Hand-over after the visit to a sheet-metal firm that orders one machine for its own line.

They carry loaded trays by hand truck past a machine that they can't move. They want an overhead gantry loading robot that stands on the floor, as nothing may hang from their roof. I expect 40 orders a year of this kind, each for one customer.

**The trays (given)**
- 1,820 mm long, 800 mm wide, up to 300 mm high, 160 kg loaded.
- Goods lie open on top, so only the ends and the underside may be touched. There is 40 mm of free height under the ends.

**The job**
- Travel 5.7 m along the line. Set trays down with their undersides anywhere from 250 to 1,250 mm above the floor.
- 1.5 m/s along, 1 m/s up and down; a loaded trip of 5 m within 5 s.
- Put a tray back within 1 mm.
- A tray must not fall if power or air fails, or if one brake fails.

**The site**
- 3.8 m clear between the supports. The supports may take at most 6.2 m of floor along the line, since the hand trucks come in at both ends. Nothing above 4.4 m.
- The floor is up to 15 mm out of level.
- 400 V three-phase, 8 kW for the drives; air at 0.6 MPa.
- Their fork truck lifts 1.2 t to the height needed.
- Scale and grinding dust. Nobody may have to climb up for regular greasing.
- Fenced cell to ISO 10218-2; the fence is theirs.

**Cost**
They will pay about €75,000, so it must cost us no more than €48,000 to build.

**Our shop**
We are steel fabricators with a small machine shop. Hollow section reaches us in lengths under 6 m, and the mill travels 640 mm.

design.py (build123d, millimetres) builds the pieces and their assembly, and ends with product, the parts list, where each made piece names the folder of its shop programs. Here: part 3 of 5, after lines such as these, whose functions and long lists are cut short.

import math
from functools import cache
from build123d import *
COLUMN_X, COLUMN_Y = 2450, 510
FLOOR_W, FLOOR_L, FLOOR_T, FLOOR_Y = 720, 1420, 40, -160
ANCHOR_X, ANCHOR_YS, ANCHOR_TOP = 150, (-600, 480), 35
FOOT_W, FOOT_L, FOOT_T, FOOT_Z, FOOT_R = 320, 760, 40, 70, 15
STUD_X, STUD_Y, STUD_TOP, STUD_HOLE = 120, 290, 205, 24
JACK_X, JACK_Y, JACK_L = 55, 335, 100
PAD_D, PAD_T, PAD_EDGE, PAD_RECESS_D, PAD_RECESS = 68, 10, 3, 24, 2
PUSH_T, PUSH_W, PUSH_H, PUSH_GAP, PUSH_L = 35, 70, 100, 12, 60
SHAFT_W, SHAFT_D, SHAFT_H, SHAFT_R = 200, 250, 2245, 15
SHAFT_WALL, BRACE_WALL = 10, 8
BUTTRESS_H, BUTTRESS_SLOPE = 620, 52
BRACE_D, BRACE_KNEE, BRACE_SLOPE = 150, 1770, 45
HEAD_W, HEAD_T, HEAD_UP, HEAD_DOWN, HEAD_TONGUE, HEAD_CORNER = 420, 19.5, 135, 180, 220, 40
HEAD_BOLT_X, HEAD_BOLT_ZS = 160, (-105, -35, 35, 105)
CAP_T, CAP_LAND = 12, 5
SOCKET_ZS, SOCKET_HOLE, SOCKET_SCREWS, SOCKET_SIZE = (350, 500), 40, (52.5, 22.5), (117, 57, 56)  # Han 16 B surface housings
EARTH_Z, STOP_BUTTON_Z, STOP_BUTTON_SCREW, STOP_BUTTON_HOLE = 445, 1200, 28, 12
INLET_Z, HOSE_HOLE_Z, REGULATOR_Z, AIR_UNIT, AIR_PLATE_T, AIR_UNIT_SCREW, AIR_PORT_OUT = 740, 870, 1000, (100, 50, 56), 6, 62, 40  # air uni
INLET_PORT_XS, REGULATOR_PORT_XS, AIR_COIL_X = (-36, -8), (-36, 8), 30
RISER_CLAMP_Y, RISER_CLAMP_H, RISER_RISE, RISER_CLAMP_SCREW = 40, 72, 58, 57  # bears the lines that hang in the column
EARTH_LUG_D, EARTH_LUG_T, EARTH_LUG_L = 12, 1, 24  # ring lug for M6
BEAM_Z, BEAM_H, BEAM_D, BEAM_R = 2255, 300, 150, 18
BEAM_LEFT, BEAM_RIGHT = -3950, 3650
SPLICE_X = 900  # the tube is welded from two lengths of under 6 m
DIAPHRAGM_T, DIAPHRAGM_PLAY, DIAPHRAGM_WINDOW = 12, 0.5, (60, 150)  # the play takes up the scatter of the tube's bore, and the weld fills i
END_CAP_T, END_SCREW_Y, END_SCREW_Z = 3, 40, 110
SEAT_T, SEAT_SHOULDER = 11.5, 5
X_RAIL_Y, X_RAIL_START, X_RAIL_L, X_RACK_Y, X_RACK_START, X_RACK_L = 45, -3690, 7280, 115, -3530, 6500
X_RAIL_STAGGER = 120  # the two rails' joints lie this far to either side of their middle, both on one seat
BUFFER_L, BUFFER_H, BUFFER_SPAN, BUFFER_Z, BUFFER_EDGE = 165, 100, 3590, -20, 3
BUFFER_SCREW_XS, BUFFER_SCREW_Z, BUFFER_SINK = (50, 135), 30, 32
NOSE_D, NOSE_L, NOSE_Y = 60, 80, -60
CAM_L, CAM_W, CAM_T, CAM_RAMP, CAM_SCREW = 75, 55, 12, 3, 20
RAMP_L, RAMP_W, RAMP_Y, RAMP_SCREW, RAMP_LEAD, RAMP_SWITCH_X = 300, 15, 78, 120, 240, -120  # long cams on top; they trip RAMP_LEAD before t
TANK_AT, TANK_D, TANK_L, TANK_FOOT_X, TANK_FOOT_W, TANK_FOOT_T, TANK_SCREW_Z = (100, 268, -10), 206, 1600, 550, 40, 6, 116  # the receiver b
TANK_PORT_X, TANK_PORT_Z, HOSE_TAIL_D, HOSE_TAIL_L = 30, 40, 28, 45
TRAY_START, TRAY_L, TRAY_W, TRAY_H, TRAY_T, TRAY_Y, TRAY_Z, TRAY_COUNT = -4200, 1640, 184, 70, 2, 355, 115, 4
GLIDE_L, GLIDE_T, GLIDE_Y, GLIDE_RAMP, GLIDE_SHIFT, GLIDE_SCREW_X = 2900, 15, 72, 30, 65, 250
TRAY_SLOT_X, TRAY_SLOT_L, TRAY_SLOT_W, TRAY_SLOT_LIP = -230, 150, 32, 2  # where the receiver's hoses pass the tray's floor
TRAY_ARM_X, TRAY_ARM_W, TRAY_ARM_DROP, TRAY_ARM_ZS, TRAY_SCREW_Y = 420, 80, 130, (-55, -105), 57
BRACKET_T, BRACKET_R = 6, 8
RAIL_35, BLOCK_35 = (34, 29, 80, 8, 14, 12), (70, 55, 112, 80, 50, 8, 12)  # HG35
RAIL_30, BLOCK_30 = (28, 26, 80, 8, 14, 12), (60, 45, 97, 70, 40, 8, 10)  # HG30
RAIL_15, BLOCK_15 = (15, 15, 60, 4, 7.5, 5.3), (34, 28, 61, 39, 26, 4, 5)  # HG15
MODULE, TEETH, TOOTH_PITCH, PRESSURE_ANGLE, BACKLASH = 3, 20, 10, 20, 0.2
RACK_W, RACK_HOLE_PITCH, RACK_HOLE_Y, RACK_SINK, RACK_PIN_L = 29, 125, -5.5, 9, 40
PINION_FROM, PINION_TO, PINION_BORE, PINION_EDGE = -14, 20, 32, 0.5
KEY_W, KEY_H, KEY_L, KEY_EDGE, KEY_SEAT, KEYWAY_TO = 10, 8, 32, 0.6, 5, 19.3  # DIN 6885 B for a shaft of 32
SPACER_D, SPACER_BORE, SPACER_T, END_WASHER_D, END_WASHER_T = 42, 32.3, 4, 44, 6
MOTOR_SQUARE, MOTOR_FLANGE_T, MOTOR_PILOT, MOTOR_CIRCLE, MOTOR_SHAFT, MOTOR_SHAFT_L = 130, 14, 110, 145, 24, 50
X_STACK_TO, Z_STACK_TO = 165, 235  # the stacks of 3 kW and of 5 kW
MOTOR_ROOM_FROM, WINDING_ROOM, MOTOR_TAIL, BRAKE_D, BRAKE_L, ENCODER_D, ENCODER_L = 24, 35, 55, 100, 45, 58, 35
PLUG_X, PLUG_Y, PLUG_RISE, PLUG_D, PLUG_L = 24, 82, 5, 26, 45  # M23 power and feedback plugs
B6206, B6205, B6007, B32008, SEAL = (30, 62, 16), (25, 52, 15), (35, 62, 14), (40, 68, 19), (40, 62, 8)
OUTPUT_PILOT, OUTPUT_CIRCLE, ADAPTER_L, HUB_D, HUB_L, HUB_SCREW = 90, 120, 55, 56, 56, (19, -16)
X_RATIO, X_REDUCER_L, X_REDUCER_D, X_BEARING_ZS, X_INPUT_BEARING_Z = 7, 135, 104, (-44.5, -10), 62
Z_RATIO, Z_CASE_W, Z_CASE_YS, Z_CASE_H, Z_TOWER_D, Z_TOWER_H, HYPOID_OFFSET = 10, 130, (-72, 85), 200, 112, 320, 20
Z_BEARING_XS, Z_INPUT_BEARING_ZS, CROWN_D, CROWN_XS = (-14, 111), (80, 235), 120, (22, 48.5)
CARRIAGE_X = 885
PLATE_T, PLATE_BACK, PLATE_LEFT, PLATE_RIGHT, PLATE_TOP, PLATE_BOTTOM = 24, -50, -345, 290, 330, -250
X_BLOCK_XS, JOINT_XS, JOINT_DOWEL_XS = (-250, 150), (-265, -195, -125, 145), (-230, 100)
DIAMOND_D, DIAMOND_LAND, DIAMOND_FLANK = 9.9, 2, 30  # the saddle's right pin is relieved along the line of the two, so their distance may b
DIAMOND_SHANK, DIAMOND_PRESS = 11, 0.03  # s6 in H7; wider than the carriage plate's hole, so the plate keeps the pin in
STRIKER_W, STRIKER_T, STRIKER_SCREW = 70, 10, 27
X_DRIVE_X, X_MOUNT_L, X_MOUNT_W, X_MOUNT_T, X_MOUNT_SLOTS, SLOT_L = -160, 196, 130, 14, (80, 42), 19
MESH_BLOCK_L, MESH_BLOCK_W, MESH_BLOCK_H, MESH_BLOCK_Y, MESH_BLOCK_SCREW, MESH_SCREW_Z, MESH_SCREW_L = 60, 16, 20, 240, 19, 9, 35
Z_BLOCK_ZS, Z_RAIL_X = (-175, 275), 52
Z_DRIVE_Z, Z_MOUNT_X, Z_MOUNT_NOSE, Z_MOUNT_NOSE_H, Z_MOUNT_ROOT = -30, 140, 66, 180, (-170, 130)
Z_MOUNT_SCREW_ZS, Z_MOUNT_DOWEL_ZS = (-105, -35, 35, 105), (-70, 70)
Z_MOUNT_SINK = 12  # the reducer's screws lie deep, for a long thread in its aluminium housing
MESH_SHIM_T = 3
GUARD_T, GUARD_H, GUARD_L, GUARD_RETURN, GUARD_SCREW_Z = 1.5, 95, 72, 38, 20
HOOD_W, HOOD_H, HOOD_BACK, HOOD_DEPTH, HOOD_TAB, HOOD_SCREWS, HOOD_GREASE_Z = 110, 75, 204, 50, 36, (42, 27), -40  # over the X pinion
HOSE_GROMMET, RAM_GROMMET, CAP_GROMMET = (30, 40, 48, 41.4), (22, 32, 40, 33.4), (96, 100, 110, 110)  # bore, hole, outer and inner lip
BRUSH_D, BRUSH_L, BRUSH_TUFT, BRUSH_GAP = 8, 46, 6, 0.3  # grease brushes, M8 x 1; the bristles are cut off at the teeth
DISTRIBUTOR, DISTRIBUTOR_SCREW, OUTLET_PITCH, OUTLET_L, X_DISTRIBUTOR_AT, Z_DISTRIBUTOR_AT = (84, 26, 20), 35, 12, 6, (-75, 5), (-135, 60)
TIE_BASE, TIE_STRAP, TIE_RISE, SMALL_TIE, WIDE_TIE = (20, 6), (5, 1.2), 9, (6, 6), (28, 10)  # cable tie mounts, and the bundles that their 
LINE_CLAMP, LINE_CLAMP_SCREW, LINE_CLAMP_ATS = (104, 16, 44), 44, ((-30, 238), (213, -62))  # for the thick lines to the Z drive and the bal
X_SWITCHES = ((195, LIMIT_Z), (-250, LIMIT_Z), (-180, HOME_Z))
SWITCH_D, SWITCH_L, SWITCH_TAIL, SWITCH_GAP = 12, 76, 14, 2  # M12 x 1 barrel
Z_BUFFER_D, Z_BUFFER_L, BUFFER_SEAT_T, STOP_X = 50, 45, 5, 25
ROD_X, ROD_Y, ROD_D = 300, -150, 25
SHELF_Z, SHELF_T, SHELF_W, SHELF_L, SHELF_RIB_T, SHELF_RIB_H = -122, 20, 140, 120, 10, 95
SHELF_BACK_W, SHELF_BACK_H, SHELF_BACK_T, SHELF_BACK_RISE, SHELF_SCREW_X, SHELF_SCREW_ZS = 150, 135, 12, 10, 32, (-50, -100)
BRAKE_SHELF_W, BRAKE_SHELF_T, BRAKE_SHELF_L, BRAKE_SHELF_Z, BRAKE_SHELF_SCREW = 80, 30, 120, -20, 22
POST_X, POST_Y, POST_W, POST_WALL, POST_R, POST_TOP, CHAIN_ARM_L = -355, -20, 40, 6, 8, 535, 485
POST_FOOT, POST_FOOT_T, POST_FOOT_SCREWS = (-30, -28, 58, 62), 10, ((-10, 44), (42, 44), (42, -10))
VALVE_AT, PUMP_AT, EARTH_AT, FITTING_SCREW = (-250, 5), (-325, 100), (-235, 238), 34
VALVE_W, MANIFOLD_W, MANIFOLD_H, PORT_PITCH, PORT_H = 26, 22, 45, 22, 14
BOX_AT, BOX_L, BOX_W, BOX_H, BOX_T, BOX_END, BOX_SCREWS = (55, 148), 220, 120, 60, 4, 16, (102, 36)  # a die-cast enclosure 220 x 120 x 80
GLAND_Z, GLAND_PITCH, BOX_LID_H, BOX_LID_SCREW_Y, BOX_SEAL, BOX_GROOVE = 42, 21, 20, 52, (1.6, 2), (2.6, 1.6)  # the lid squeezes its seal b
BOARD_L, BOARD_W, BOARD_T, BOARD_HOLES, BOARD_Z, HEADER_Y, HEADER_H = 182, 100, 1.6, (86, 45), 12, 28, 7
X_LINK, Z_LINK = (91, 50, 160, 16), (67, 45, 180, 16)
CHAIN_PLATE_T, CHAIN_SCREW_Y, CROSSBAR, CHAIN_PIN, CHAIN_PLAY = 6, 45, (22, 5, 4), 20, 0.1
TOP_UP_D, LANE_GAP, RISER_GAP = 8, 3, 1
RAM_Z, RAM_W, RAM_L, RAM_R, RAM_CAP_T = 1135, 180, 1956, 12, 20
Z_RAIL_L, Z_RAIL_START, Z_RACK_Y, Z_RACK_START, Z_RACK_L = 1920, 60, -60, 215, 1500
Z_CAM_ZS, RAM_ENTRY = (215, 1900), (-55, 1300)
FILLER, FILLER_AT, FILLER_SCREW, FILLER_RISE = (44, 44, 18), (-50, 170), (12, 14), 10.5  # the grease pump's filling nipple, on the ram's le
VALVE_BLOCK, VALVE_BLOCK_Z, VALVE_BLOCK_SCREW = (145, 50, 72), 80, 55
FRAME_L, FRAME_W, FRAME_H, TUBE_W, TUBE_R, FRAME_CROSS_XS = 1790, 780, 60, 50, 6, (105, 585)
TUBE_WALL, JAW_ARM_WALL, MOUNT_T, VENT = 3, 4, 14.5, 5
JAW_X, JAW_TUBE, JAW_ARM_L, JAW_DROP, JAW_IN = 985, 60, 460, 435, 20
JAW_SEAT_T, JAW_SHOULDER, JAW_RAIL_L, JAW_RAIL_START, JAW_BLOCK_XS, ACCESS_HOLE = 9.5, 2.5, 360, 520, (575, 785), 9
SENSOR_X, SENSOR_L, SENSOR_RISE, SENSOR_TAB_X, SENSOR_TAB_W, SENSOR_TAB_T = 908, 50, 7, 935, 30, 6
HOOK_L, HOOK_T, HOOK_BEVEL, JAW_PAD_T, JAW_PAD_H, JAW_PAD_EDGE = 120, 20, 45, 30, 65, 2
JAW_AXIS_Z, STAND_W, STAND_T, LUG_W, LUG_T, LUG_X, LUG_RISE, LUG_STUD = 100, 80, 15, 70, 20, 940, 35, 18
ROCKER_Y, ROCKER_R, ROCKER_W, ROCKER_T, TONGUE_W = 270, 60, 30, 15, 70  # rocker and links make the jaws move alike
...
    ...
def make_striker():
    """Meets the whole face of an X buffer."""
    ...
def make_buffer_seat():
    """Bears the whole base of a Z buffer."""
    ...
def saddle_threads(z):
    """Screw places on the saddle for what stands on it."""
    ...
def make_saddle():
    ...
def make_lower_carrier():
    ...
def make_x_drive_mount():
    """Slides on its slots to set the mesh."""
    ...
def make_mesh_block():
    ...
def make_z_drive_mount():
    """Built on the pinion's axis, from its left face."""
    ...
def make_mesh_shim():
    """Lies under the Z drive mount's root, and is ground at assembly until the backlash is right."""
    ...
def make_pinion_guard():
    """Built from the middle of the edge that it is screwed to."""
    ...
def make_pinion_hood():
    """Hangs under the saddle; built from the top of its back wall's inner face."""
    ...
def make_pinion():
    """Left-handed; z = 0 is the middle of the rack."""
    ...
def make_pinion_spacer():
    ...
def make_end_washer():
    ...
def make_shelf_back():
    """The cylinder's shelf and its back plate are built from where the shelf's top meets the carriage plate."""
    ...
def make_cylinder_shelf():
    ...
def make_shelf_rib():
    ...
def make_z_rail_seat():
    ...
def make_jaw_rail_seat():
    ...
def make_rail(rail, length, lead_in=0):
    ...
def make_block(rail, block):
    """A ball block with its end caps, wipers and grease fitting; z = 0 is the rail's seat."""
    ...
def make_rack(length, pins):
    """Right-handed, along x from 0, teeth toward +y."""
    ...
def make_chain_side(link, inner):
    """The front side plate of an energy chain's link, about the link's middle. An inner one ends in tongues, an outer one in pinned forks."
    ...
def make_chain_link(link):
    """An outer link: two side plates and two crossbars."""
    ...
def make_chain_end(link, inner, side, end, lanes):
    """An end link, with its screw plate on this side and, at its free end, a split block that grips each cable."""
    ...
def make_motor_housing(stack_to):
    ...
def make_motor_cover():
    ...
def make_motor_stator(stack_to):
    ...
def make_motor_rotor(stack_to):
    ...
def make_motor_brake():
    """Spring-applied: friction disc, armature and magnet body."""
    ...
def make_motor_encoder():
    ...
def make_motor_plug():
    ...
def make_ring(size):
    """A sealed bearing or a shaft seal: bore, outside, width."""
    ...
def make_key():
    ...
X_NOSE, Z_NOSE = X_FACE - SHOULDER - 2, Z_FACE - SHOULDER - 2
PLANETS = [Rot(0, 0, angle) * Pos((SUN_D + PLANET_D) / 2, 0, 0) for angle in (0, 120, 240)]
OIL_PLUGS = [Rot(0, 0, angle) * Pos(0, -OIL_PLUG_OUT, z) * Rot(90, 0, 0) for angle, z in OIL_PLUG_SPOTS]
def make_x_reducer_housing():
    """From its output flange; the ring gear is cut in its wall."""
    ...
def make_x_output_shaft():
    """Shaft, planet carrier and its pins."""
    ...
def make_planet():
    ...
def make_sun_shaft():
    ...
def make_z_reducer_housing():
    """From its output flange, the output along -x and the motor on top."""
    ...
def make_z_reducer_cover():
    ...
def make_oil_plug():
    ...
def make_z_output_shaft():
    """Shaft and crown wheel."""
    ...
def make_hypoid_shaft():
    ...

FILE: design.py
def make_tank():
    """Lies along x on two feet, with an elbow for the large hose and, in its right end, the top-up port."""
    foot_y, port_y = BEAM_D - TANK_AT[1], TRAY_Y + X_LANES["balance"][0] - TANK_AT[1]
    with BuildPart() as tank:
        Cylinder(TANK_D / 2, TANK_L, rotation=(0, 90, 0))
        fillet(tank.edges().filter_by(GeomType.CIRCLE), TANK_D / 3)
        with Locations(*grid(pair(TANK_FOOT_X), foot_y, 0)):
            Box(TANK_FOOT_W, TANK_FOOT_T, 2 * TANK_SCREW_Z + 20, align=(Align.CENTER, Align.MIN, Align.CENTER))
            Box(TANK_FOOT_W, TANK_D / 4, TANK_D / 2, align=(Align.CENTER, Align.MIN, Align.CENTER))
        holes([spot - Vector(TANK_AT) for spot in TANK_SCREWS], FRONT, CLEAR[8], TANK_FOOT_T)
        bosses(grid(TANK_PORT_X, 0, TANK_PORT_Z), BACK, HOSE_TAIL_D + 2, port_y + HOSE_TAIL_D / 2 + 2)
        bosses(grid(TANK_PORT_X, port_y, TANK_PORT_Z), LEFT, HOSE_TAIL_D, HOSE_TAIL_L)
        bosses(grid(TANK_L / 2, 0, 0), RIGHT, 2 * TOP_UP_D, PORT_H)
    return tank.part


def air_unit(ports, way):
    """A body on a wall plate, y pointing down, with push-in fittings on the side that looks that way."""
    length, height, depth = AIR_UNIT
    Box(2 * AIR_UNIT_SCREW + 16, height, AIR_PLATE_T, align=ON)
    Box(length, height, depth, align=ON)
    holes(grid(pair(AIR_UNIT_SCREW), 0, AIR_PLATE_T), UP, CLEAR[6], AIR_PLATE_T)
    bosses(grid(ports, way[1] * height / 2, AIR_PORT_OUT), way, PORT_PITCH - 4, PORT_H)


def make_air_inlet():
    """Coupling and filter bowl below, the shut-off valve's lockable knob in front, the dump valve's coil on top."""
    _, height, depth = AIR_UNIT
    with BuildPart() as inlet:
        air_unit(INLET_PORT_XS, FRONT)
        bosses(grid(INLET_PORT_XS[0], height / 2, depth / 2), BACK, 20, 36)
        bosses(grid(10, height / 2, depth / 2 + 2), BACK, 40, 85)
        bosses(grid(-24, 0, depth), UP, 34, 20)
        bosses(grid(AIR_COIL_X, -height / 2, AIR_PORT_OUT), FRONT, 24, 2 * PORT_H)
    return inlet.part


def make_regulator():
    """Its knob on top, gauge and bleed valve in front, the pressure switch below."""
    _, height, depth = AIR_UNIT
    with BuildPart() as regulator:
        air_unit(REGULATOR_PORT_XS, BACK)
        bosses(grid(-20, -height / 2, depth / 2 + 2), FRONT, 36, 50)
        bosses(grid(-20, 0, depth), UP, 40, 20)
        bosses(grid(AIR_COIL_X, 0, depth), UP, 24, 16)
        bosses(grid(AIR_COIL_X + 4, height / 2, AIR_PORT_OUT), BACK, 22, 2 * PORT_H)
    return regulator.part


def make_brake_valve():
    """On a foot, with a manifold on its left and a push-in fitting on top for each port."""
    with BuildPart() as valve:
        Box(VALVE_W, 2 * FITTING_SCREW + 16, AIR_PLATE_T, align=ON)
        holes(grid(0, pair(FITTING_SCREW), AIR_PLATE_T), UP, CLEAR[6], AIR_PLATE_T)
        with Locations((-VALVE_W / 2, 0, 0)):
            Box(MANIFOLD_W, len(VALVE_PORTS) * PORT_PITCH + 4, MANIFOLD_H, align=(Align.MAX, Align.CENTER, Align.MIN))
        bosses([port - Vector(0, 0, PORT_H) for port in VALVE_PORTS], UP, PORT_PITCH - 2, PORT_H)
        Box(VALVE_W, 46, 55, align=ON)
        rounds((24, 55, 95))
    return valve.part


def make_grease_pump():
    with BuildPart() as pump:
        rounds((12, -20, 0), (70, 0, 60), (62, 60, 170))
        chamfer(pump.edges().sort_by(Axis.Z)[-1], 8)
    return pump.part


def make_filling_nipple():
    """On the ram's side, x pointing up: the hose comes in from above, and the nipple looks forward."""
    length, width, height = FILLER
    with BuildPart() as nipple:
        Box(length, width, height, align=ON)
        bosses(grid(length / 2, 0, FILLER_RISE), RIGHT, 12, PORT_H)
        bosses(grid(-FILLER_SCREW[0], -width / 2, FILLER_RISE), FRONT, 10, PORT_H)
        holes(grid(FILLER_SCREW[0], pair(FILLER_SCREW[1]), height), UP, CLEAR[6], height)
    return nipple.part


def make_distributor():
    """Fed at its left end; five metered outlets in front."""
    length, width, height = DISTRIBUTOR
    with BuildPart() as block:
        Box(length, width, height, align=ON)
        bosses(grid(OUTLET_XS, -width / 2, TIE_RISE), FRONT, OUTLET_PITCH - 3, OUTLET_L)
        bosses(grid(-length / 2, 0, TIE_RISE), LEFT, OUTLET_PITCH - 3, OUTLET_L)
        holes(grid(pair(DISTRIBUTOR_SCREW), 0, height), UP, CLEAR[6], height)
    return block.part


def make_grease_brush():
    """From the tip of its bristles."""
    with BuildPart() as brush:
        rounds((BRUSH_D - 1.5, 0, BRUSH_TUFT), (BRUSH_D, BRUSH_TUFT, BRUSH_L))
        rounds((4, BRUSH_L - 10, BRUSH_L), mode=Mode.SUBTRACT)
    return brush.part


def make_valve_block():
    """One 5/3 valve for both cylinders, its pilot check valves, and the gripper's sensor sockets; from the middle of its back."""
    width, depth, height = VALVE_BLOCK
    with BuildPart() as block:
        Box(width, depth, height, align=(Align.CENTER, Align.MAX, Align.CENTER))
        chamfer(block.faces().sort_by(Axis.Y)[0].edges(), 4)
        sunk_holes(grid(pair(VALVE_BLOCK_SCREW), -depth, 0), FRONT, 6, depth, M6_SINK)
    return block.part


def make_anchor():
    """With its nut, from the face that bears on the washer."""
    with BuildPart() as anchor:
        add(nut(20))
        rounds((20, -FLOOR_T - WASHER[20][2], ANCHOR_TOP))  # 170 more of it are bonded into the concrete
        chamfer(anchor.edges().sort_by(Axis.Z)[-1], 2)
    return anchor.part


# ---- Bought: buffers and electrics


def make_buffer(d, length, stud, stud_l):
    with BuildPart() as buffer:
        rounds((d, 0, length))
        fillet(buffer.edges().sort_by(Axis.Z)[-1], d / 8)
        rounds((stud, -stud_l, 0))
    return buffer.part


def make_switch(length):
    """From its sensing face."""
    with BuildPart() as switch:
        rounds((SWITCH_D, 0, length), (SWITCH_D - 2, length, length + SWITCH_TAIL))
    return switch.part


def box_room(grow=0):
    """The sealed room of the enclosure, in plan; all its screws lie outside it."""
    with BuildSketch() as room:
        RectangleRounded(BOX_L - 2 * BOX_END + 2 * grow, BOX_W - 2 * BOX_T + 2 * grow, 2 + grow)
    return room.sketch


def box_ring(width):
    """A band round the enclosure's room, along the middle of its long walls."""
    with BuildSketch() as ring:
        add(box_room((BOX_T + width) / 2))
        add(box_room((BOX_T - width) / 2), mode=Mode.SUBTRACT)
    return ring.sketch


def make_box_seal():
    with BuildPart() as seal:
        extrude(box_ring(BOX_SEAL[0]), BOX_SEAL[1])
    return seal.part


def make_junction_box():
    with BuildPart() as box:
        with BuildSketch():
            RectangleRounded(BOX_L, BOX_W, CORNER_R)
        extrude(amount=BOX_H)
        extrude(Plane.XY.offset(BOX_T) * box_room(), BOX_H, mode=Mode.SUBTRACT)
        bosses(grid(pair(BOARD_HOLES[0]), pair(BOARD_HOLES[1]), 0), UP, 7, BOARD_Z)
        holes(grid(pair(BOARD_HOLES[0]), pair(BOARD_HOLES[1]), BOARD_Z), UP, 3, BOARD_Z - BOX_T)
        sunk_holes(grid(pair(BOX_SCREWS[0]), pair(BOX_SCREWS[1]), BOX_H), UP, 6, BOX_H, BOX_H - 2 * BOX_T)
        holes(grid(pair(BOX_SCREWS[0]), pair(BOX_LID_SCREW_Y), BOX_H), UP, 4, 14)
        for name, (x, side) in GLANDS.items():
            holes(grid(x, side * BOX_W / 2, GLAND_Z), (0, side, 0), 16 if name in LARGE_GLANDS else 12, BOX_T)
    return box.part


def make_box_lid():
    """From its rim."""
    with BuildPart() as lid:
        with BuildSketch():
            RectangleRounded(BOX_L, BOX_W, CORNER_R)
        extrude(amount=BOX_LID_H)
        chamfer(lid.faces().sort_by(Axis.Z)[-1].edges(), 2)
        extrude(box_room(), BOX_LID_H - BOX_T, mode=Mode.SUBTRACT)
        extrude(box_ring(BOX_GROOVE[0]), BOX_GROOVE[1], mode=Mode.SUBTRACT)
        holes(grid(pair(BOX_SCREWS[0]), pair(BOX_LID_SCREW_Y), BOX_LID_H), UP, CLEAR[4], BOX_LID_H)
    return lid.part


def make_tie_mount(size):
    """A screwed saddle with its cable tie, for lines along y."""
    (width, height), (length, base), (strap_w, strap_t) = size, TIE_BASE, TIE_STRAP
    with BuildPart() as mount:
        Box(max(width + 2 * strap_t, 12), length, base, align=ON)
        with BuildSketch(Plane.XZ.offset(-length / 2)), Locations((0, base + height / 2)):
            RectangleRounded(width + 2 * strap_t, height + 2 * strap_t, 2 + strap_t)
            RectangleRounded(width, height, 2, mode=Mode.SUBTRACT)
        extrude(amount=strap_w)
        holes(grid(0, 0, base), UP, CLEAR[4], base)
        holes(grid(0, 0, base), UP, BUTTON_HEAD[4][0] + 0.6, base / 2)
    return mount.part


def make_line_clamp():
    length, width, height = LINE_CLAMP
    with BuildPart() as clamp:
        Box(length, width, height, align=ON)
        for x, d in CLAMP_LANES.values():
            holes(grid(x, width / 2, height / 2), BACK, d, width)
        holes(grid(pair(LINE_CLAMP_SCREW), 0, height), UP, CLEAR[6], height)
    return clamp.part


def make_clamp_post():
    height = PLATE_TOP - SADDLE_TOP
    with BuildPart() as post:
        with BuildSketch():
            RegularPolygon(HEXAGON[8][0] / 2, 6, major_radius=False)
        extrude(amount=height)
        rounds((6, -12, 0))
        holes(grid(0, 0, height), UP, 6, 15)
    return post.part

def make_riser_clamp():
    width = LINE_CLAMP[1]
    with BuildPart() as clamp:
        Box(2 * RISER_CLAMP_SCREW + width, width, AIR_PLATE_T, align=ON)
        Box(2 * RISER_CLAMP_SCREW - width, width, RISER_CLAMP_H, align=ON)
        for x, d in RISER_LANES.values():
            holes(grid(-x, width / 2, RISER_RISE), BACK, d, width)
        holes(grid(pair(RISER_CLAMP_SCREW), 0, AIR_PLATE_T), UP, CLEAR[6], AIR_PLATE_T)
    return clamp.part


def make_tray_grommet():
    """From the top of the tray's floor."""
    with BuildPart() as grommet:
        for grow, low, high in ((TRAY_SLOT_LIP / 3, -TRAY_T - TRAY_SLOT_LIP, -TRAY_T), (0, -TRAY_T, 0), (TRAY_SLOT_LIP, 0, TRAY_SLOT_LIP)):
            with BuildSketch(Plane.XY.offset(low)):
                SlotOverall(TRAY_SLOT_L + 2 * grow, TRAY_SLOT_W + 2 * grow)
                SlotOverall(TRAY_SLOT_L - 2 * TRAY_SLOT_LIP, TRAY_SLOT_W - 2 * TRAY_SLOT_LIP, mode=Mode.SUBTRACT)
            extrude(amount=high - low)
    return grommet.part


def make_socket():
    """The cables enter through its floor."""
    length, width, height = SOCKET_SIZE
    with BuildPart() as socket:
        Box(length, width, 5, align=ON)
        Box(length - 23, width - 12, height, align=ON)
        with Locations((0, 0, height)):
            Box(length - 35, width - 22, 18, align=UNDER, mode=Mode.SUBTRACT)
        holes(grid(pair(SOCKET_SCREWS[0]), pair(SOCKET_SCREWS[1]), 5), UP, CLEAR[5], 5)
    return socket.part


def make_earth_lug():
    """Its barrel points along y."""
    with BuildPart() as lug:
        rounds((EARTH_LUG_D, 0, EARTH_LUG_T))
        Box(4, EARTH_LUG_L, EARTH_LUG_T, align=(Align.CENTER, Align.MIN, Align.MIN))
        bosses(grid(0, EARTH_LUG_L / 2, 3.2), BACK, 6, EARTH_LUG_L / 2)
        rounds((WASHER[6][0], 0, EARTH_LUG_T), mode=Mode.SUBTRACT)
    return lug.part


def make_stop_button():
    with BuildPart() as button:
        Box(46, 2 * STOP_BUTTON_SCREW + 14, 5, align=ON)
        Box(46, 42, 45, align=ON)
        rounds((22, 45, 60), (40, 60, 74))
        fillet(button.edges().sort_by(Axis.Z)[-1], 6)
        holes(grid(0, pair(STOP_BUTTON_SCREW), 5), UP, CLEAR[4], 5)
    return button.part


def make_grommet(size, wall):
    """From the outer face of its wall, which lies below z = 0."""
    bore, hole, outer_lip, inner_lip = size
    return sleeve(bore, (inner_lip, -wall - 2, -wall), (hole, -wall, 0), (outer_lip, 0, 2))


def make_gland(thread):
    with BuildPart() as gland:
        with BuildSketch():
            RegularPolygon((thread + 3) / 2, 6, major_radius=False)
        extrude(amount=3.5)
        rounds((thread, -8, 0), (thread, 3.5, 6), (1.1 * thread + 3.5, 6, 0.75 * thread + 13))
        chamfer(gland.edges().sort_by(Axis.Z)[-1], 2.5)
        rounds((thread - 6, -8, 2 * thread), mode=Mode.SUBTRACT)
    return gland.part


# ---- Bought: fasteners


@cache
def cap_screw(d, length):
    head, key = CAP_HEAD[d]
    with BuildPart() as screw:
        rounds((d, -length, 0), (head, 0, d))
        with BuildSketch(Plane.XY.offset(d)):
            RegularPolygon(key / 2, 6, major_radius=False)
        extrude(amount=-0.55 * d, mode=Mode.SUBTRACT)
    return screw.part


@cache
def button_screw(d, length):
    head, height = BUTTON_HEAD[d]
    with BuildPart() as screw:
        rounds((d, -length, 0), (head, 0, height))
        fillet(screw.edges().sort_by(Axis.Z)[-1], 0.8 * height)
        with BuildSketch(Plane.XY.offset(height)):
            RegularPolygon(0.3 * d, 6, major_radius=False)
        extrude(amount=-0.6 * height, mode=Mode.SUBTRACT)
    return screw.part


@cache
def hex_bolt(d, length):
    with BuildPart() as bolt:
        with BuildSketch():
            RegularPolygon(HEXAGON[d][0] / 2, 6, major_radius=False)
        extrude(amount=HEXAGON[d][1])
        rounds((d, -length, 0))
    return bolt.part


@cache
def nut(d, thin=False):
    with BuildPart() as hexagon:
        with BuildSketch():
            RegularPolygon(HEXAGON[d][0] / 2, 6, major_radius=False)
            Circle(d / 2, mode=Mode.SUBTRACT)
        extrude(amount=d / 2 if thin else HEXAGON[d][2])
    return hexagon.part


def lock_nut():
    """M6, with a nylon ring."""
    with BuildPart() as locking:
        add(nut(6))
        rounds((9.4, HEXAGON[6][2], 7))
        rounds((6, 0, 7), mode=Mode.SUBTRACT)
    return locking.part


def make_diamond_pin():
    """From the shoulder of its shank; the head's two lands look along y."""
    slope, head = math.tan(math.radians(DIAMOND_FLANK)), DOWEL_L / 2
    tip = math.sqrt(DIAMOND_D**2 - DIAMOND_LAND**2) / 2 + DIAMOND_LAND / 2 / slope
    with BuildPart() as pin:
        rounds((DIAMOND_SHANK + DIAMOND_PRESS, -DOWEL_DEPTH, 0), (DIAMOND_D, 0, head))
        chamfer([pin.edges().sort_by(Axis.Z)[k] for k in (0, -1)], LEAD_IN)
        with BuildSketch():
            Circle(DOWEL_D)
            Polygon((tip * slope, 0), (0, tip), (-tip * slope, 0), (0, -tip), align=None, mode=Mode.SUBTRACT)
        extrude(amount=head, mode=Mode.SUBTRACT)
    return pin.part


@cache
def sleeve(bore, *steps):
    """Washers, clinch nuts and standoffs; with no bore, studs and dowels."""
    with BuildPart() as piece:
        rounds(*steps)
        if bore:
            rounds((bore, steps[0][1], steps[-1][2]), mode=Mode.SUBTRACT)
    return piece.part


def washer(d):
    bore, outside, t = WASHER[d]
    return sleeve(bore, (outside, 0, t))


def lock_washer(d):
    """For a screw whose grip is too short to keep its preload."""
    bore, outside, t = LOCK_WASHER[d]
    return sleeve(bore, (outside, 0, t))


if __name__ == "__main__":

    def at(frames, spots, way=UP):
        """Places for fasteners: the spots, looking that way, in each of the frames."""
        return [frame * seat for frame in (frames if isinstance(frames, list) else [frames]) for seat in seats(spots, way)]

    def lifted(spots, by):
        return [spot + Vector(0, 0, by) for spot in spots]

    def on_lock_washers(places, d):
        return [place * Pos(0, 0, LOCK_WASHER[d][2]) for place in places]

    def links(start, pins, headings):
        return [start * Pos((a + b) / 2) * Rot(0, -angle, 0) for a, b, angle in zip(pins, pins[1:], headings)]

    columns = [Pos(x, COLUMN_Y, 0) for x in pair(COLUMN_X)]
    beam = Pos(0, 0, BEAM_Z)
    carriage = Pos(CARRIAGE_X, 0, BEAM_Z)
    ram = Pos(CARRIAGE_X, RAM_Y, RAM_Z)
    gripper = ram * Pos(0, 0, -MOUNT_T)
    jaws = [gripper * Rot(0, 0, 180), gripper]

    half_turn = Rot(0, 0, 180)
    facing = (Rot(), half_turn)
    column_back = columns[1] * Pos(0, SHAFT_D, FOOT_TOP) * Plane((0, 0, 0), RIGHT, BACK).location  # its y points down
    cap_top = columns[1] * Pos(0, 0, FOOT_TOP + SHAFT_H + CAP_T)
    push_sides = [column * turn for column in columns for turn in (half_turn, Rot())]
    push_x, push_z = FOOT_W / 2 + PUSH_GAP, FOOT_Z + FOOT_T / 2
    jack_tip = FLOOR_T + PAD_T - PAD_RECESS
    brace_middle = Pos(0, -BRACE_REACH / 2, BRACE_KNEE + (BRACE_D / 2 + BRACE_L / 2 * math.sin(math.radians(BRACE_SLOPE)) * math.cos(math.radians(BRACE_SLOPE))) / math.cos(math.radians(BRACE_SLOPE)))
    head_bolts = grid(pair(HEAD_BOLT_X), HEAD_Y + HEAD_T, [BEAM_Z + z for z in HEAD_BOLT_ZS])
    beam_ends = [beam * Pos(BEAM_LEFT, BEAM_D / 2, 0) * half_turn, beam * Pos(BEAM_RIGHT, BEAM_D / 2, 0)]
    beam_faces = [beam * Pos(0, X_RAIL_Y, 0) * Rot(turn, 0, 0) * Pos(0, 0, SEAT_Z) for turn in (0, 180)]
    long_rail, short_rail = X_RAIL_L / 2 + X_RAIL_STAGGER, X_RAIL_L / 2 - X_RAIL_STAGGER
    x_rails = [(face * Pos(X_RAIL_START + start, 0, 0), length) for face, first in zip(beam_faces, (long_rail, short_rail)) for start, length in ((0, first), (first, X_RAIL_L - first))]
    x_rack = beam * Pos(X_RACK_START, X_RACK_Y, SEAT_Z + RACK_W / 2)
    buffers = [beam * Pos(BEAM_MID, 0, BUFFER_Z) * Rot(0, turn, 0) * Pos(BUFFER_SPAN, 0, 0) for turn in (180, 0)]
    x_cams = [beam * Plane(cam, RIGHT, FRONT).location for cam in X_CAMS]
    ramps = [beam * Pos(x, RAMP_Y, BEAM_H / 2) for x in RAMP_XS]
    tray_arms = [beam * Pos(x, BEAM_D, TRAY_Z) for x in TRAY_ARM_XS]
    glide_bars = [beam * Pos(GLIDE_X, y, TRAY_Z + TRAY_T) for y in pair(GLIDE_Y, TRAY_Y)]
    chain_anchor = beam * Pos(TRAY_XS[2] + X_CHAIN_HOLE, TRAY_Y, TRAY_Z)

    saddle = carriage * Pos(0, 0, SADDLE_TOP)
    on_saddle = saddle_threads(0)
    saddle_pins = [carriage * Plane((x, PLATE_BACK, JOINT_Z), RIGHT, FRONT).location for x in JOINT_DOWEL_XS]
    x_drive = carriage * Pos(X_DRIVE_X, X_DRIVE_Y, SEAT_Z + RACK_W / 2)
    z_drive = carriage * Plane((Z_RACK_X, Z_DRIVE_Y, Z_DRIVE_Z), UP, RIGHT).location
    drives = [x_drive, z_drive]
    x_reducer = x_drive * Pos(0, 0, X_FACE)
    z_mount = carriage * Pos(Z_MOUNT_X, Z_DRIVE_Y, Z_DRIVE_Z)
    z_reducer = z_mount * Pos(PLATE_T, 0, 0)
    z_tower = z_reducer * Pos(Z_CASE_W / 2, HYPOID_OFFSET, 0)
    motors = [x_reducer * Pos(0, 0, X_REDUCER_L), z_tower * Pos(0, 0, Z_TOWER_H)]
    motor_tails, motor_sockets = ([motor * Pos(0, 0, stack_to + rise) for motor, stack_to in zip(motors, (X_STACK_TO, Z_STACK_TO))] for rise in (MOTOR_TAIL, PLUG_RISE))
    earths = [column_back * Pos(0, -EARTH_Z, 0), saddle * Pos(*EARTH_AT)]
    guard = z_mount * Pos(PLATE_T / 2, -Z_MOUNT_NOSE, 0)
    hood = carriage * Pos(X_DRIVE_X, HOOD_BACK, SADDLE_Z)
    brush_reach = PITCH_R + MODULE + BRUSH_GAP
    brushes = at(hood, grid(0, X_DRIVE_Y + brush_reach - HOOD_BACK, HOOD_GREASE_Z), BACK) + at(carriage, grid(Z_RACK_X, Z_DRIVE_Y - brush_reach, Z_DRIVE_Z), FRONT)
    brush_walls = (HOOD_BACK - X_DRIVE_Y - brush_reach, Z_MOUNT_NOSE - brush_reach)
    distributors = [saddle * Pos(*X_DISTRIBUTOR_AT), carriage * Plane((Z_DISTRIBUTOR_AT[0], PLATE_FRONT, Z_DISTRIBUTOR_AT[1]), UP, FRONT).location]
    line_clamps = [carriage * Pos(x, y, PLATE_TOP) for x, y in LINE_CLAMP_ATS]
    strikers = [carriage * Plane((x, STOP_Y, BUFFER_Z), UP, way).location for x, way in ((PLATE_LEFT, LEFT), (PLATE_RIGHT, RIGHT))]
    buffer_seats = at(carriage, grid(STOP_X, STOP_Y, PLATE_TOP)) + at(carriage, grid(STOP_X, STOP_Y, PLATE_BOTTOM), DOWN)
    x_blocks = [face * Pos(CARRIAGE_X + x, 0, 0) * turn for face in beam_faces for x, turn in zip(X_BLOCK_XS, facing)]
    z_blocks = [carriage * Plane((x, PLATE_FRONT - BLOCK_30[1], z), UP, BACK).location * turn for x in pair(Z_RAIL_X) for z, turn in zip(Z_BLOCK_ZS, facing)]
    mesh_block = saddle * Pos(X_DRIVE_X, MESH_BLOCK_Y, 0)
    shelf = carriage * Pos(ROD_X, PLATE_FRONT, SHELF_Z)
    balance = carriage * Pos(ROD_X, ROD_Y, SHELF_Z) * Rot(0, 0, -90)
    rod_brake = carriage * Pos(-ROD_X, ROD_Y, BRAKE_SHELF_Z)
    post = saddle * Pos(POST_X, POST_Y, 0)
    post_corner = post * Pos(0, 0, POST_FOOT_T + POST_L)
    box = saddle * Pos(*BOX_AT)
    glands = {name: box * Plane((x, side * BOX_W / 2, GLAND_Z), RIGHT, (0, side, 0)).location for name, (x, side) in GLANDS.items()}
    x_switches = [Vector(x, -CAM_T - SWITCH_GAP, z) for x, z in X_SWITCHES]
    z_switch_y = RAM_Y + RAM_W / 2 + CAM_T + SWITCH_GAP
    ramp_switch = Vector(RAMP_SWITCH_X, RAMP_Y, BEAM_H / 2 + CAM_T + SWITCH_GAP)

    x_links, z_links = links(beam * Pos(X_CHAIN_AT), X_PINS, X_HEADINGS), links(carriage * Pos(Z_CHAIN_AT), Z_PINS, Z_HEADINGS)

    z_rails = [ram * Plane((x, RAM_W / 2 + SEAT_T, Z_RAIL_START), UP, BACK).location for x in pair(Z_RAIL_X)]
    z_rack = ram * Plane((Z_RACK_X, Z_RACK_Y, Z_RACK_START), UP, RIGHT).location
    z_cams = [ram * Plane((0, RAM_W / 2, z), UP, BACK).location for z in Z_CAM_ZS]
    rod_foot = ram * Pos(-ROD_X, ROD_Y - RAM_Y, PLATE_T)
    balance_foot = ram * Pos(ROD_X, ROD_Y - RAM_Y, PLATE_T)
    stop_post = ram * Pos(STOP_X, STOP_Y - RAM_Y, PLATE_T)
    hanger = ram * Pos(HANGER_AT)
    valve_block = ram * Pos(0, -RAM_W / 2, VALVE_BLOCK_Z)
    filler = ram * Plane((-RAM_W / 2, *FILLER_AT), UP, LEFT).location

    jaw_sides = [jaw * Pos(0, y, 0) for jaw in jaws for y in pair(SIDE_Y)]  # left rear, left front, right front, right rear
    jaw_rails = [side * Pos(JAW_RAIL_START, 0, JAW_SEAT_T) for side in jaw_sides]
    elbows = [side * Pos(LEG_X, 0, ARM_Z + JAW_TUBE / 2) for side in jaw_sides]
    pads = [side * Pos(JAW_X - JAW_TUBE - JAW_PAD_T / 2, 0, -JAW_DROP) for side in jaw_sides]
    jaw_cylinders = [jaw * Plane((JAW_CYLINDER_X, 0, JAW_AXIS_Z), side, LEFT).location for jaw, side in zip(jaws, (DOWN, UP))]
    sensor_tabs = [jaw * Plane((SENSOR_TAB_X, y, SENSOR_Z), UP, RIGHT).location for jaw, y in zip(jaws, (SENSOR_Y, -SENSOR_Y))]
    frame_sides = [gripper * turn * Pos(0, -SIDE_Y, 0) for turn in facing]
    frame_crosses = [gripper * Pos(side * x, 0, 0) * Rot(0, 0, 90) for x in FRAME_CROSS_XS for side in (-1, 1)]
    jaw_crosses = [jaw * Pos(LEG_X, 0, JAW_TUBE / 2) for jaw in jaws]

    rocker = gripper * Pos(0, ROCKER_Y, ROCKER_Z) * Rot(0, 0, ROCKER_ANGLE)
    ears = [gripper * Pos(0, ROCKER_Y, ROCKER_Z) * turn * Pos(EAR_X, EAR_Y, 0) for turn in facing[::-1]]
    link_eyes = [[(place * Pos(0, 0, LINK_Z - ROCKER_Z)).position for place in (rocker * Pos(x, 0, 0), ear)] for x, ear in zip(pair(ROCKER_R), ears)]  # on the rocker, on the jaw
    jaw_links = [Plane((inner + outer) / 2, outer - inner, UP).location for inner, outer in link_eyes]
    rod_ends = [link * turn * Pos(-LINK_L / 2, 0, 0) for link in jaw_links for turn in facing]

    earth_spots = at(earths, grid(0, 0, EARTH_LUG_T))
    end_cap_spots = at(beam_ends, grid(END_CAP_T, pair(END_SCREW_Y), pair(END_SCREW_Z)), RIGHT)
    tank_spots = at(beam * Pos(0, TANK_FOOT_T, 0), TANK_SCREWS, BACK)
    tray_arm_spots = at(tray_arms, grid(0, BRACKET_T, TRAY_ARM_ZS), BACK)
    tray_holes = grid(0, pair(TRAY_SCREW_Y, TRAY_Y - BEAM_D), 0)
    glide_bar_spots = at(glide_bars, grid(GLIDE_SCREW_XS, 0, -TRAY_T), DOWN)
    striker_spots = at(strikers, grid(pair(STRIKER_SCREW), 0, STRIKER_T - M6_SINK))
    pinion_spots = at(drives, grid(0, 0, PINION_FROM - END_WASHER_T), DOWN)
    guard_spots = at(guard, grid(0, -GUARD_T, pair(GUARD_SCREW_Z)), FRONT)
    hood_spots = at(saddle, lifted(on_saddle["hood"], -PLATE_T - GUARD_T), DOWN)
    drag_spots = at(saddle, lifted(on_saddle["drag"], BRACKET_T))

    tie_hosts = [
        ("saddle", carriage * Pos(0, 0, SADDLE_Z), SADDLE_TIES), ("carrier", carriage * Pos(0, 0, -SADDLE_TOP), CARRIER_TIES), ("plate", carriage * Pos(0, PLATE_BACK, 0), PLATE_TIES),
        ("Z drive", z_mount, Z_MOUNT_TIES), ("chain arm", post_corner, CHAIN_ARM_TIES), ("ram", ram * Pos(0, 0, PLATE_T), RAM_TIES), ("gripper", frame_sides[0], FRAME_SIDE_TIES), *[("gripper", cross, FRAME_CROSS_TIES) for cross in frame_crosses],
        ("jaw 1", jaw_crosses[0], JAW_CROSS_TIES[1:]), ("jaw 1", elbows[1], LEG_TIES[0]), ("jaw 2", jaw_crosses[1], JAW_CROSS_TIES[:1]), ("jaw 2", elbows[2], LEG_TIES[1])]
    tie_mounts = [(host, size, frame * Plane(spot, Vector(run).cross(Vector(way)), way).location) for host, frame, mounts in tie_hosts for size, spot, way, run in mounts]

    push_block, pad, floor_plate, foot_plate, buttress, lid = make_push_block(), make_levelling_pad(), make_floor_plate(), make_foot_plate(), make_buttress(), make_buttress_lid()
    brace, head_plate, column_cap, diaphragm, end_cap, beam_pad = make_brace(), make_head_plate(), make_column_cap(), make_diaphragm(), make_end_cap(), make_beam_pad()
    x_rail_seat, x_rack_seat, buffer_block, cam, tray_arm, tray = make_x_rail_seat(), make_x_rack_seat(), make_buffer_block(), make_switch_cam(), make_tray_arm(), make_tray()
    x_rail, short_x_rail, z_rail, jaw_rail = make_rail(RAIL_35, long_rail), make_rail(RAIL_35, short_rail), make_rail(RAIL_30, Z_RAIL_L), make_rail(RAIL_15, JAW_RAIL_L, LEAD_IN / 2)
    x_block, z_block, jaw_block = make_block(RAIL_35, BLOCK_35), make_block(RAIL_30, BLOCK_30), make_block(RAIL_15, BLOCK_15)
    z_rail_seat, jaw_rail_seat, pinion, switch = make_z_rail_seat(), make_jaw_rail_seat(), make_pinion(), make_switch(SWITCH_L)
    x_link, x_side, z_link, z_side = make_chain_link(X_LINK), make_chain_side(X_LINK, True), make_chain_link(Z_LINK), make_chain_side(Z_LINK, True)
    dowel, rack_dowel, small_tie, wide_tie = sleeve(0, (DOWEL_D, 0, DOWEL_L)), sleeve(0, (DOWEL_D, 0, RACK_PIN_L)), make_tie_mount(SMALL_TIE), make_tie_mount(WIDE_TIE)

    assembly = Compound(children=[
        *[column * floor_plate for column in columns],  # Floor plate
        *[place * washer(20) for place in at(columns, grid(pair(ANCHOR_X), ANCHOR_YS, FLOOR_T))],  # Anchor washer
        *[place * make_anchor() for place in at(columns, grid(pair(ANCHOR_X), ANCHOR_YS, FLOOR_T + WASHER[20][2]))],  # Anchor
        *[side * Pos(push_x + PUSH_T / 2, y, FLOOR_T) * push_block for side in push_sides for y in pair(JACK_Y)],  # Push block
        *[place * hex_bolt(16, PUSH_L) for place in at(push_sides, grid(FOOT_W / 2 + PUSH_L, pair(JACK_Y), push_z), RIGHT)],  # Push screw
        *[place * nut(16, True) for place in at(push_sides, grid(push_x + PUSH_T, pair(JACK_Y), push_z), RIGHT)],  # Push nut
        *[place * pad for place in at(columns, grid(pair(JACK_X), pair(JACK_Y), FLOOR_T))],  # Levelling pad
        *[place * hex_bolt(20, JACK_L) for place in at(columns, grid(pair(JACK_X), pair(JACK_Y), jack_tip + JACK_L))],  # Jack screw
        *[place * nut(20) for place in at(columns, grid(pair(JACK_X), pair(JACK_Y), FOOT_TOP))],  # Jack nut
        *[place * sleeve(0, (20, -200, 0)) for place in at(columns, grid(pair(STUD_X), pair(STUD_Y), STUD_TOP))],  # Stud
        *[place * washer(20) for place in at(columns, grid(pair(STUD_X), pair(STUD_Y), FOOT_TOP))],  # Stud washer
        *[place * nut(20) for place in at(columns, grid(pair(STUD_X), pair(STUD_Y), FOOT_TOP + WASHER[20][2]))],  # Stud nut
        *[column * Pos(0, 0, FOOT_Z) * foot_plate for column in columns],  # Foot plate
        columns[0] * Pos(0, SHAFT_D / 2, FOOT_TOP) * make_shaft(),  # Shaft-1
        columns[1] * Pos(0, SHAFT_D / 2, FOOT_TOP) * make_cable_shaft(),  # Cable shaft-1
        *[column * Pos(0, -SHAFT_D / 2, FOOT_TOP) * buttress for column in columns],  # Buttress
        *[column * Pos(0, -SHAFT_D / 2, FOOT_TOP + BUTTRESS_H) * Rot(BUTTRESS_SLOPE, 0, 0) * lid for column in columns],  # Buttress lid
        *[column * brace_middle * Rot(90 - BRACE_SLOPE, 0, 0) * brace for column in columns],  # Brace
        *[column * Pos(0, HEAD_Y, BEAM_Z) * head_plate for column in columns],  # Head plate
        *[column * Pos(0, 0, FOOT_TOP + SHAFT_H) * column_cap for column in columns],  # Column cap
        cap_top * Pos(0, SHAFT_D / 2, 0) * make_grommet(CAP_GROMMET, CAP_T),  # Cap grommet-1
        cap_top * Pos(0, RISER_CLAMP_Y, 0) * make_riser_clamp(),  # Riser clamp-1
        *[place * cap_screw(6, 16) for place in at(cap_top, grid(pair(RISER_CLAMP_SCREW), RISER_CLAMP_Y, AIR_PLATE_T))],  # Riser screw
        *[place * washer(20) for place in at(columns, head_bolts, BACK)],  # Head washer
        *[place * Pos(0, 0, WASHER[20][2]) * hex_bolt(20, 45) for place in at(columns, head_bolts, BACK)],  # Head bolt
        column_back * Pos(0, -SOCKET_ZS[0], 0) * make_socket(),  # Power socket-1
        column_back * Pos(0, -SOCKET_ZS[1], 0) * make_socket(),  # Signal socket-1
        *[place * cap_screw(5, 12) for z in SOCKET_ZS for place in at(column_back, grid(pair(SOCKET_SCREWS[0]), pair(SOCKET_SCREWS[1], -z), 5))],  # Socket screw
        column_back * Pos(0, -INLET_Z, 0) * make_air_inlet(),  # Air inlet-1
        column_back * Pos(0, -REGULATOR_Z, 0) * make_regulator(),  # Regulator-1
        *[place * cap_screw(6, 16) for place in at(column_back, grid(pair(AIR_UNIT_SCREW), (-INLET_Z, -REGULATOR_Z), AIR_PLATE_T))],  # Air unit screw
        column_back * Pos(0, -HOSE_HOLE_Z, 0) * make_grommet(HOSE_GROMMET, SHAFT_WALL),  # Hose grommet-1
        column_back * Pos(0, -STOP_BUTTON_Z, 0) * make_stop_button(),  # Stop button-1
        *[place * cap_screw(4, 12) for place in at(column_back, grid(0, pair(STOP_BUTTON_SCREW, -STOP_BUTTON_Z), 5))],  # Button screw
        *[place * make_earth_lug() for place in earths],  # Earth lug
        *[place * lock_washer(6) for place in earth_spots],  # Earth lock washer
        *[place * cap_screw(6, 12) for place in on_lock_washers(earth_spots, 6)],  # Earth screw

        beam * Pos(BEAM_LEFT, 0, 0) * make_long_beam_tube(),  # Long beam tube-1
        beam * Pos(SPLICE_X, 0, 0) * make_short_beam_tube(),  # Short beam tube-1
        *[beam * Pos(x, BEAM_D / 2, 0) * diaphragm for x in (BEAM_LEFT + DIAPHRAGM_T / 2, SPLICE_X, BEAM_RIGHT - DIAPHRAGM_T / 2)],  # Diaphragm
        *[end * end_cap for end in beam_ends],  # End cap
        *[place * lock_washer(8) for place in end_cap_spots],  # End cap lock washer
        *[place * button_screw(8, 12) for place in on_lock_washers(end_cap_spots, 8)],  # End cap screw
        *[beam * Pos(x, BEAM_D, 0) * beam_pad for x in pair(COLUMN_X)],  # Beam pad
        *[face * Pos(x, 0, -SEAT_T) * x_rail_seat for face in beam_faces for x in X_SEAT_XS],  # X rail seat
        *[x_rack * Pos(x, 0, -RACK_W / 2 - SEAT_T) * x_rack_seat for x in X_RACK_PIN_XS],  # X rack seat
        *[place * x_rail for place, length in x_rails if length == long_rail],  # X rail
        *[place * short_x_rail for place, length in x_rails if length == short_rail],  # Short X rail
        *[place * cap_screw(8, 25) for rail, length in x_rails for place in at(rail, grid(row(length, RAIL_35[2]), 0, RAIL_35[1] - RAIL_35[5]))],  # X rail screw

        x_rack * make_rack(X_RACK_L, X_RACK_PIN_XS),  # X rack-1
        *[place * cap_screw(8, 30) for place in at(x_rack, grid(row(X_RACK_L, RACK_HOLE_PITCH), RACK_HOLE_Y, RACK_W / 2 - RACK_SINK))],  # X rack screw
        *[place * rack_dowel for place in at(x_rack, grid(X_RACK_PIN_XS, RACK_HOLE_Y, -RACK_W / 2 - SEAT_T))],  # X rack dowel
        *[place * buffer_block for place in buffers],  # Buffer block
        *[place * cap_screw(12, 80) for place in at(buffers, grid(BUFFER_SCREW_XS, BUFFER_SINK - BUFFER_H, pair(BUFFER_SCREW_Z)), FRONT)],  # Buffer screw
        *[place * make_buffer(NOSE_D, NOSE_L, 12, 20) for place in at(buffers, grid(0, NOSE_Y, 0), LEFT)],  # X buffer
        *[place * cam for place in x_cams + z_cams],  # Switch cam
        *[place * cap_screw(6, 12) for place in at(x_cams + z_cams, grid(pair(CAM_SCREW), 0, CAM_T - M6_SINK))],  # Cam screw
        *[place * make_limit_ramp() for place in ramps],  # Limit ramp
        *[place * cap_screw(6, 12) for place in at(ramps, grid(pair(RAMP_SCREW), 0, CAM_T - M6_SINK))],  # Ramp screw
        beam * Pos(TANK_AT) * make_tank(),  # Air tank-1
        *[place * lock_washer(8) for place in tank_spots],  # Tank lock washer
        *[place * cap_screw(8, 16) for place in on_lock_washers(tank_spots, 8)],  # Tank screw
        *[place * tray_arm for place in tray_arms],  # Tray arm
        *[place * lock_washer(8) for place in tray_arm_spots],  # Tray arm lock washer
        *[place * cap_screw(8, 16) for place in on_lock_washers(tray_arm_spots, 8)],  # Tray arm screw
        *[beam * Pos(x, TRAY_Y, TRAY_Z) * tray for x in TRAY_XS],  # Tray
        *[place * button_screw(6, 16) for place in at(tray_arms, lifted(tray_holes, TRAY_T))],  # Tray screw
        *[place * lock_nut() for place in at(tray_arms, lifted(tray_holes, -BRACKET_T), DOWN)],  # Tray nut
        *[beam * Pos(x + TRAY_SLOT_X, TRAY_Y + X_LANES["balance"][0], TRAY_Z + TRAY_T) * make_tray_grommet() for x in TRAY_XS[2:]],  # Tray grommet
        *[place * make_glide_bar() for place in glide_bars],  # Glide bar
        *[place * lock_washer(6) for place in glide_bar_spots],  # Glide bar lock washer
        *[place * button_screw(6, 16) for place in on_lock_washers(glide_bar_spots, 6)],  # Glide bar screw
        x_links[0] * make_chain_end(X_LINK, False, 1, -1, X_LANES),  # X fixed end-1
        *[link * x_link for link in x_links[2:-1:2]],  # X outer link
        *[link * turn * x_side for link in x_links[1:-1:2] for turn in (Rot(), half_turn)],  # X inner plate
        x_links[-1] * make_chain_end(X_LINK, False, -1, 1, X_LANES),  # X moving end-1
        *[place * cap_screw(6, 16) for place in at(chain_anchor, grid(0, pair(CHAIN_SCREW_Y), TRAY_T + CHAIN_PLATE_T))],  # Chain anchor screw
        *[place * lock_nut() for place in at(chain_anchor, grid(0, pair(CHAIN_SCREW_Y), 0), DOWN)],  # Chain anchor nut

        *[place * x_block for place in x_blocks],  # X block
        carriage * Pos(0, 0, SADDLE_Z) * make_saddle(),  # Saddle-1
        carriage * Pos(0, 0, -SADDLE_TOP) * make_lower_carrier(),  # Lower carrier-1
        *[place * cap_screw(8, 25) for side in (1, -1) for place in at(carriage, grid(X_BLOCK_SCREW_XS, X_BLOCK_SCREW_YS, side * (SADDLE_TOP - M8_SINK)), (0, 0, side))],  # X block screw
        carriage * Pos(0, PLATE_BACK, 0) * make_carriage_plate(),  # Carriage plate-1
        *[place * cap_screw(12, 45) for place in at(carriage, grid(JOINT_XS, PLATE_FRONT, pair(JOINT_Z)), FRONT)],  # Plate screw
        saddle_pins[0] * Pos(0, 0, -DOWEL_L / 2) * dowel,  # Saddle dowel-1
        saddle_pins[1] * make_diamond_pin(),  # Saddle diamond pin-1
        *[place * z_block for place in z_blocks],  # Z block
        *[place * dowel for place in at(saddle, grid(X_BLOCK_XS, X_BLOCK_PIN_Y, 0), DOWN) + at(carriage, grid(Z_BLOCK_PIN_X, PLATE_BACK, Z_BLOCK_ZS), FRONT)],  # Block pin
        *[place * washer(8) for place in at(carriage, grid(Z_BLOCK_SCREW_XS, PLATE_BACK, Z_BLOCK_SCREW_ZS), BACK)],  # Z block washer
        *[place * cap_screw(8, 35) for place in at(carriage, grid(Z_BLOCK_SCREW_XS, PLATE_BACK + WASHER[8][2], Z_BLOCK_SCREW_ZS), BACK)],  # Z block screw
        *[place * make_buffer_seat() for place in buffer_seats],  # Buffer seat
        *[place * Pos(0, 0, BUFFER_SEAT_T) * make_buffer(Z_BUFFER_D, Z_BUFFER_L, 8, 20) for place in buffer_seats],  # Z buffer
        *[place * make_striker() for place in strikers],  # Striker
        *[place * lock_washer(6) for place in striker_spots],  # Striker lock washer
        *[place * cap_screw(6, 12) for place in on_lock_washers(striker_spots, 6)],  # Striker screw
        *[place * switch for place in at(carriage, x_switches, FRONT) + at(carriage, grid(0, z_switch_y, Z_BLOCK_ZS), BACK) + at(carriage, [ramp_switch])],  # Switch
        *[place * nut(12, True) for place in at(carriage, [Vector(x, PLATE_FRONT, z) for x, z in X_SWITCHES], FRONT) + at(carriage, grid(0, PLATE_BACK, Z_BLOCK_ZS), BACK) + at(carriage, saddle_threads(SADDLE_Z)["switch"], DOWN)],  # Switch nut

        saddle * Pos(X_DRIVE_X, X_DRIVE_Y, 0) * make_x_drive_mount(),  # X drive mount-1
        *[place * washer(10) for place in at(saddle, lifted(on_saddle["mount"], X_MOUNT_T))],  # Mount washer
        *[place * cap_screw(10, 35) for place in at(saddle, lifted(on_saddle["mount"], X_MOUNT_T + WASHER[10][2]))],  # X mount screw
        mesh_block * make_mesh_block(),  # Mesh block-1
        *[place * cap_screw(6, 35) for place in at(saddle, lifted(on_saddle["mesh"], MESH_BLOCK_H))],  # Mesh block screw
        *[place * cap_screw(8, MESH_SCREW_L) for place in at(saddle, grid(X_DRIVE_X, X_DRIVE_Y + X_MOUNT_W / 2 + MESH_SCREW_L, MESH_SCREW_Z), BACK)],  # Mesh screw
        *[place * nut(8) for place in at(mesh_block, grid(0, MESH_BLOCK_W / 2, MESH_SCREW_Z), BACK)],  # Mesh nut
        x_reducer * make_x_reducer_housing(),  # X reducer housing-1
        x_drive * make_x_output_shaft(),  # X output shaft-1
        *[x_reducer * place * make_planet() for place in PLANETS],  # Planet
        motors[0] * make_sun_shaft(),  # Sun shaft-1
        *[x_reducer * Pos(0, 0, z) * make_ring(B32008) for z in X_BEARING_ZS],  # X output bearing
        x_reducer * Pos(0, 0, X_INPUT_BEARING_Z) * make_ring(B6007),  # X input bearing-1
        x_reducer * Pos(0, 0, -X_NOSE) * make_ring(SEAL),  # X shaft seal-1
        z_mount * make_z_drive_mount(),  # Z drive mount-1
        carriage * Plane((Z_MOUNT_X + PLATE_T / 2, PLATE_FRONT, 0), UP, FRONT).location * make_mesh_shim(),  # Mesh shim-1
        *[place * cap_screw(12, 45) for place in at(carriage, grid(Z_MOUNT_X + PLATE_T / 2, PLATE_BACK, Z_MOUNT_SCREW_ZS), BACK)],  # Z mount screw
        *[place * dowel for place in at(carriage, grid(Z_MOUNT_X + PLATE_T / 2, PLATE_FRONT - MESH_SHIM_T - DOWEL_L / 2, Z_MOUNT_DOWEL_ZS), BACK)],  # Mount dowel
        z_reducer * make_z_reducer_housing(),  # Z reducer housing-1
        z_drive * make_z_output_shaft(),  # Z output shaft-1
        motors[1] * make_hypoid_shaft(),  # Hypoid shaft-1
        *[z_drive * Pos(0, 0, Z_FACE + x) * make_ring(B32008) for x in Z_BEARING_XS],  # Z output bearing
        *[z_tower * Pos(0, 0, z) * make_ring(B6007) for z in Z_INPUT_BEARING_ZS],  # Z input bearing
        z_drive * Pos(0, 0, Z_FACE - Z_NOSE) * make_ring(SEAL),  # Z shaft seal-1
        z_drive * Pos(0, 0, Z_FACE + Z_CASE_W) * make_z_reducer_cover(),  # Z reducer cover-1
        *[z_tower * place * make_oil_plug() for place in OIL_PLUGS],  # Oil plug
        *[place * cap_screw(8, 25) for place in at(x_drive, square(OUTPUT_CIRCLE, X_FACE - X_MOUNT_T), DOWN) + at(z_drive, square(OUTPUT_CIRCLE, Z_FACE - PLATE_T + Z_MOUNT_SINK), DOWN)],  # Reducer screw
        *[drive * Pos(PINION_BORE / 2 - KEY_SEAT, 0, (PINION_FROM + PINION_TO) / 2 + 1) * make_key() for drive in drives],  # Key
        *[drive * Pos(0, 0, PINION_TO) * make_pinion_spacer() for drive in drives],  # Pinion spacer
        *[drive * pinion for drive in drives],  # Pinion
        *[place * make_end_washer() for place in at(drives, grid(0, 0, PINION_FROM), DOWN)],  # End washer
        *[place * lock_washer(10) for place in pinion_spots],  # Pinion lock washer
        *[place * cap_screw(10, 25) for place in on_lock_washers(pinion_spots, 10)],  # Pinion screw
        motors[0] * make_motor_housing(X_STACK_TO),  # X motor housing-1
        motors[0] * make_motor_stator(X_STACK_TO),  # X motor stator-1
        motors[0] * make_motor_rotor(X_STACK_TO),  # X motor rotor-1
        motors[0] * Pos(0, 0, MOTOR_ROOM_FROM - B6206[2]) * make_ring(B6206),  # X motor front bearing-1
        motors[0] * Pos(0, 0, X_STACK_TO + WINDING_ROOM) * make_ring(B6205),  # X motor rear bearing-1
        motor_tails[0] * make_motor_brake(),  # X motor brake-1
        motor_tails[0] * Pos(0, 0, BRAKE_L) * make_motor_encoder(),  # X motor encoder-1
        motor_tails[0] * make_motor_cover(),  # X motor cover-1
        motors[1] * make_motor_housing(Z_STACK_TO),  # Z motor housing-1
        motors[1] * make_motor_stator(Z_STACK_TO),  # Z motor stator-1
        motors[1] * make_motor_rotor(Z_STACK_TO),  # Z motor rotor-1
        motors[1] * Pos(0, 0, MOTOR_ROOM_FROM - B6206[2]) * make_ring(B6206),  # Z motor front bearing-1
        motors[1] * Pos(0, 0, Z_STACK_TO + WINDING_ROOM) * make_ring(B6205),  # Z motor rear bearing-1
        motor_tails[1] * make_motor_brake(),  # Z motor brake-1
        motor_tails[1] * Pos(0, 0, BRAKE_L) * make_motor_encoder(),  # Z motor encoder-1
        motor_tails[1] * make_motor_cover(),  # Z motor cover-1
        *[place * make_motor_plug() for place in at(motor_sockets, grid(pair(PLUG_X), PLUG_Y, 0))],  # Motor plug
        *[place * cap_screw(8, 30) for place in at(motors, square(MOTOR_CIRCLE, MOTOR_FLANGE_T))],  # Motor screw
        *[place * cap_screw(6, 20) for place in at(motors, grid(HUB_SCREW[0], -8, HUB_SCREW[1]), FRONT)],  # Clamp screw
        guard * make_pinion_guard(),  # Pinion guard-1
        *[place * lock_washer(5) for place in guard_spots],  # Guard lock washer
        *[place * button_screw(5, 10) for place in on_lock_washers(guard_spots, 5)],  # Guard screw
        hood * make_pinion_hood(),  # Pinion hood-1
        *[place * lock_washer(6) for place in hood_spots],  # Hood lock washer
        *[place * button_screw(6, 16) for place in on_lock_washers(hood_spots, 6)],  # Hood screw
        *[place * make_grease_brush() for place in brushes],  # Grease brush
        *[brush * Pos(0, 0, wall + z) * nut(8, True) for brush, wall in zip(brushes, brush_walls) for z in (-BRUSH_D / 2, GUARD_T)],  # Brush nut

        shelf * make_shelf_back(),  # Shelf back-1
        shelf * make_cylinder_shelf(),  # Cylinder shelf-1
        *[shelf * Pos(x, -SHELF_BACK_T, -SHELF_T) * make_shelf_rib() for x in pair(SHELF_W / 2 - SHELF_RIB_T)],  # Shelf rib
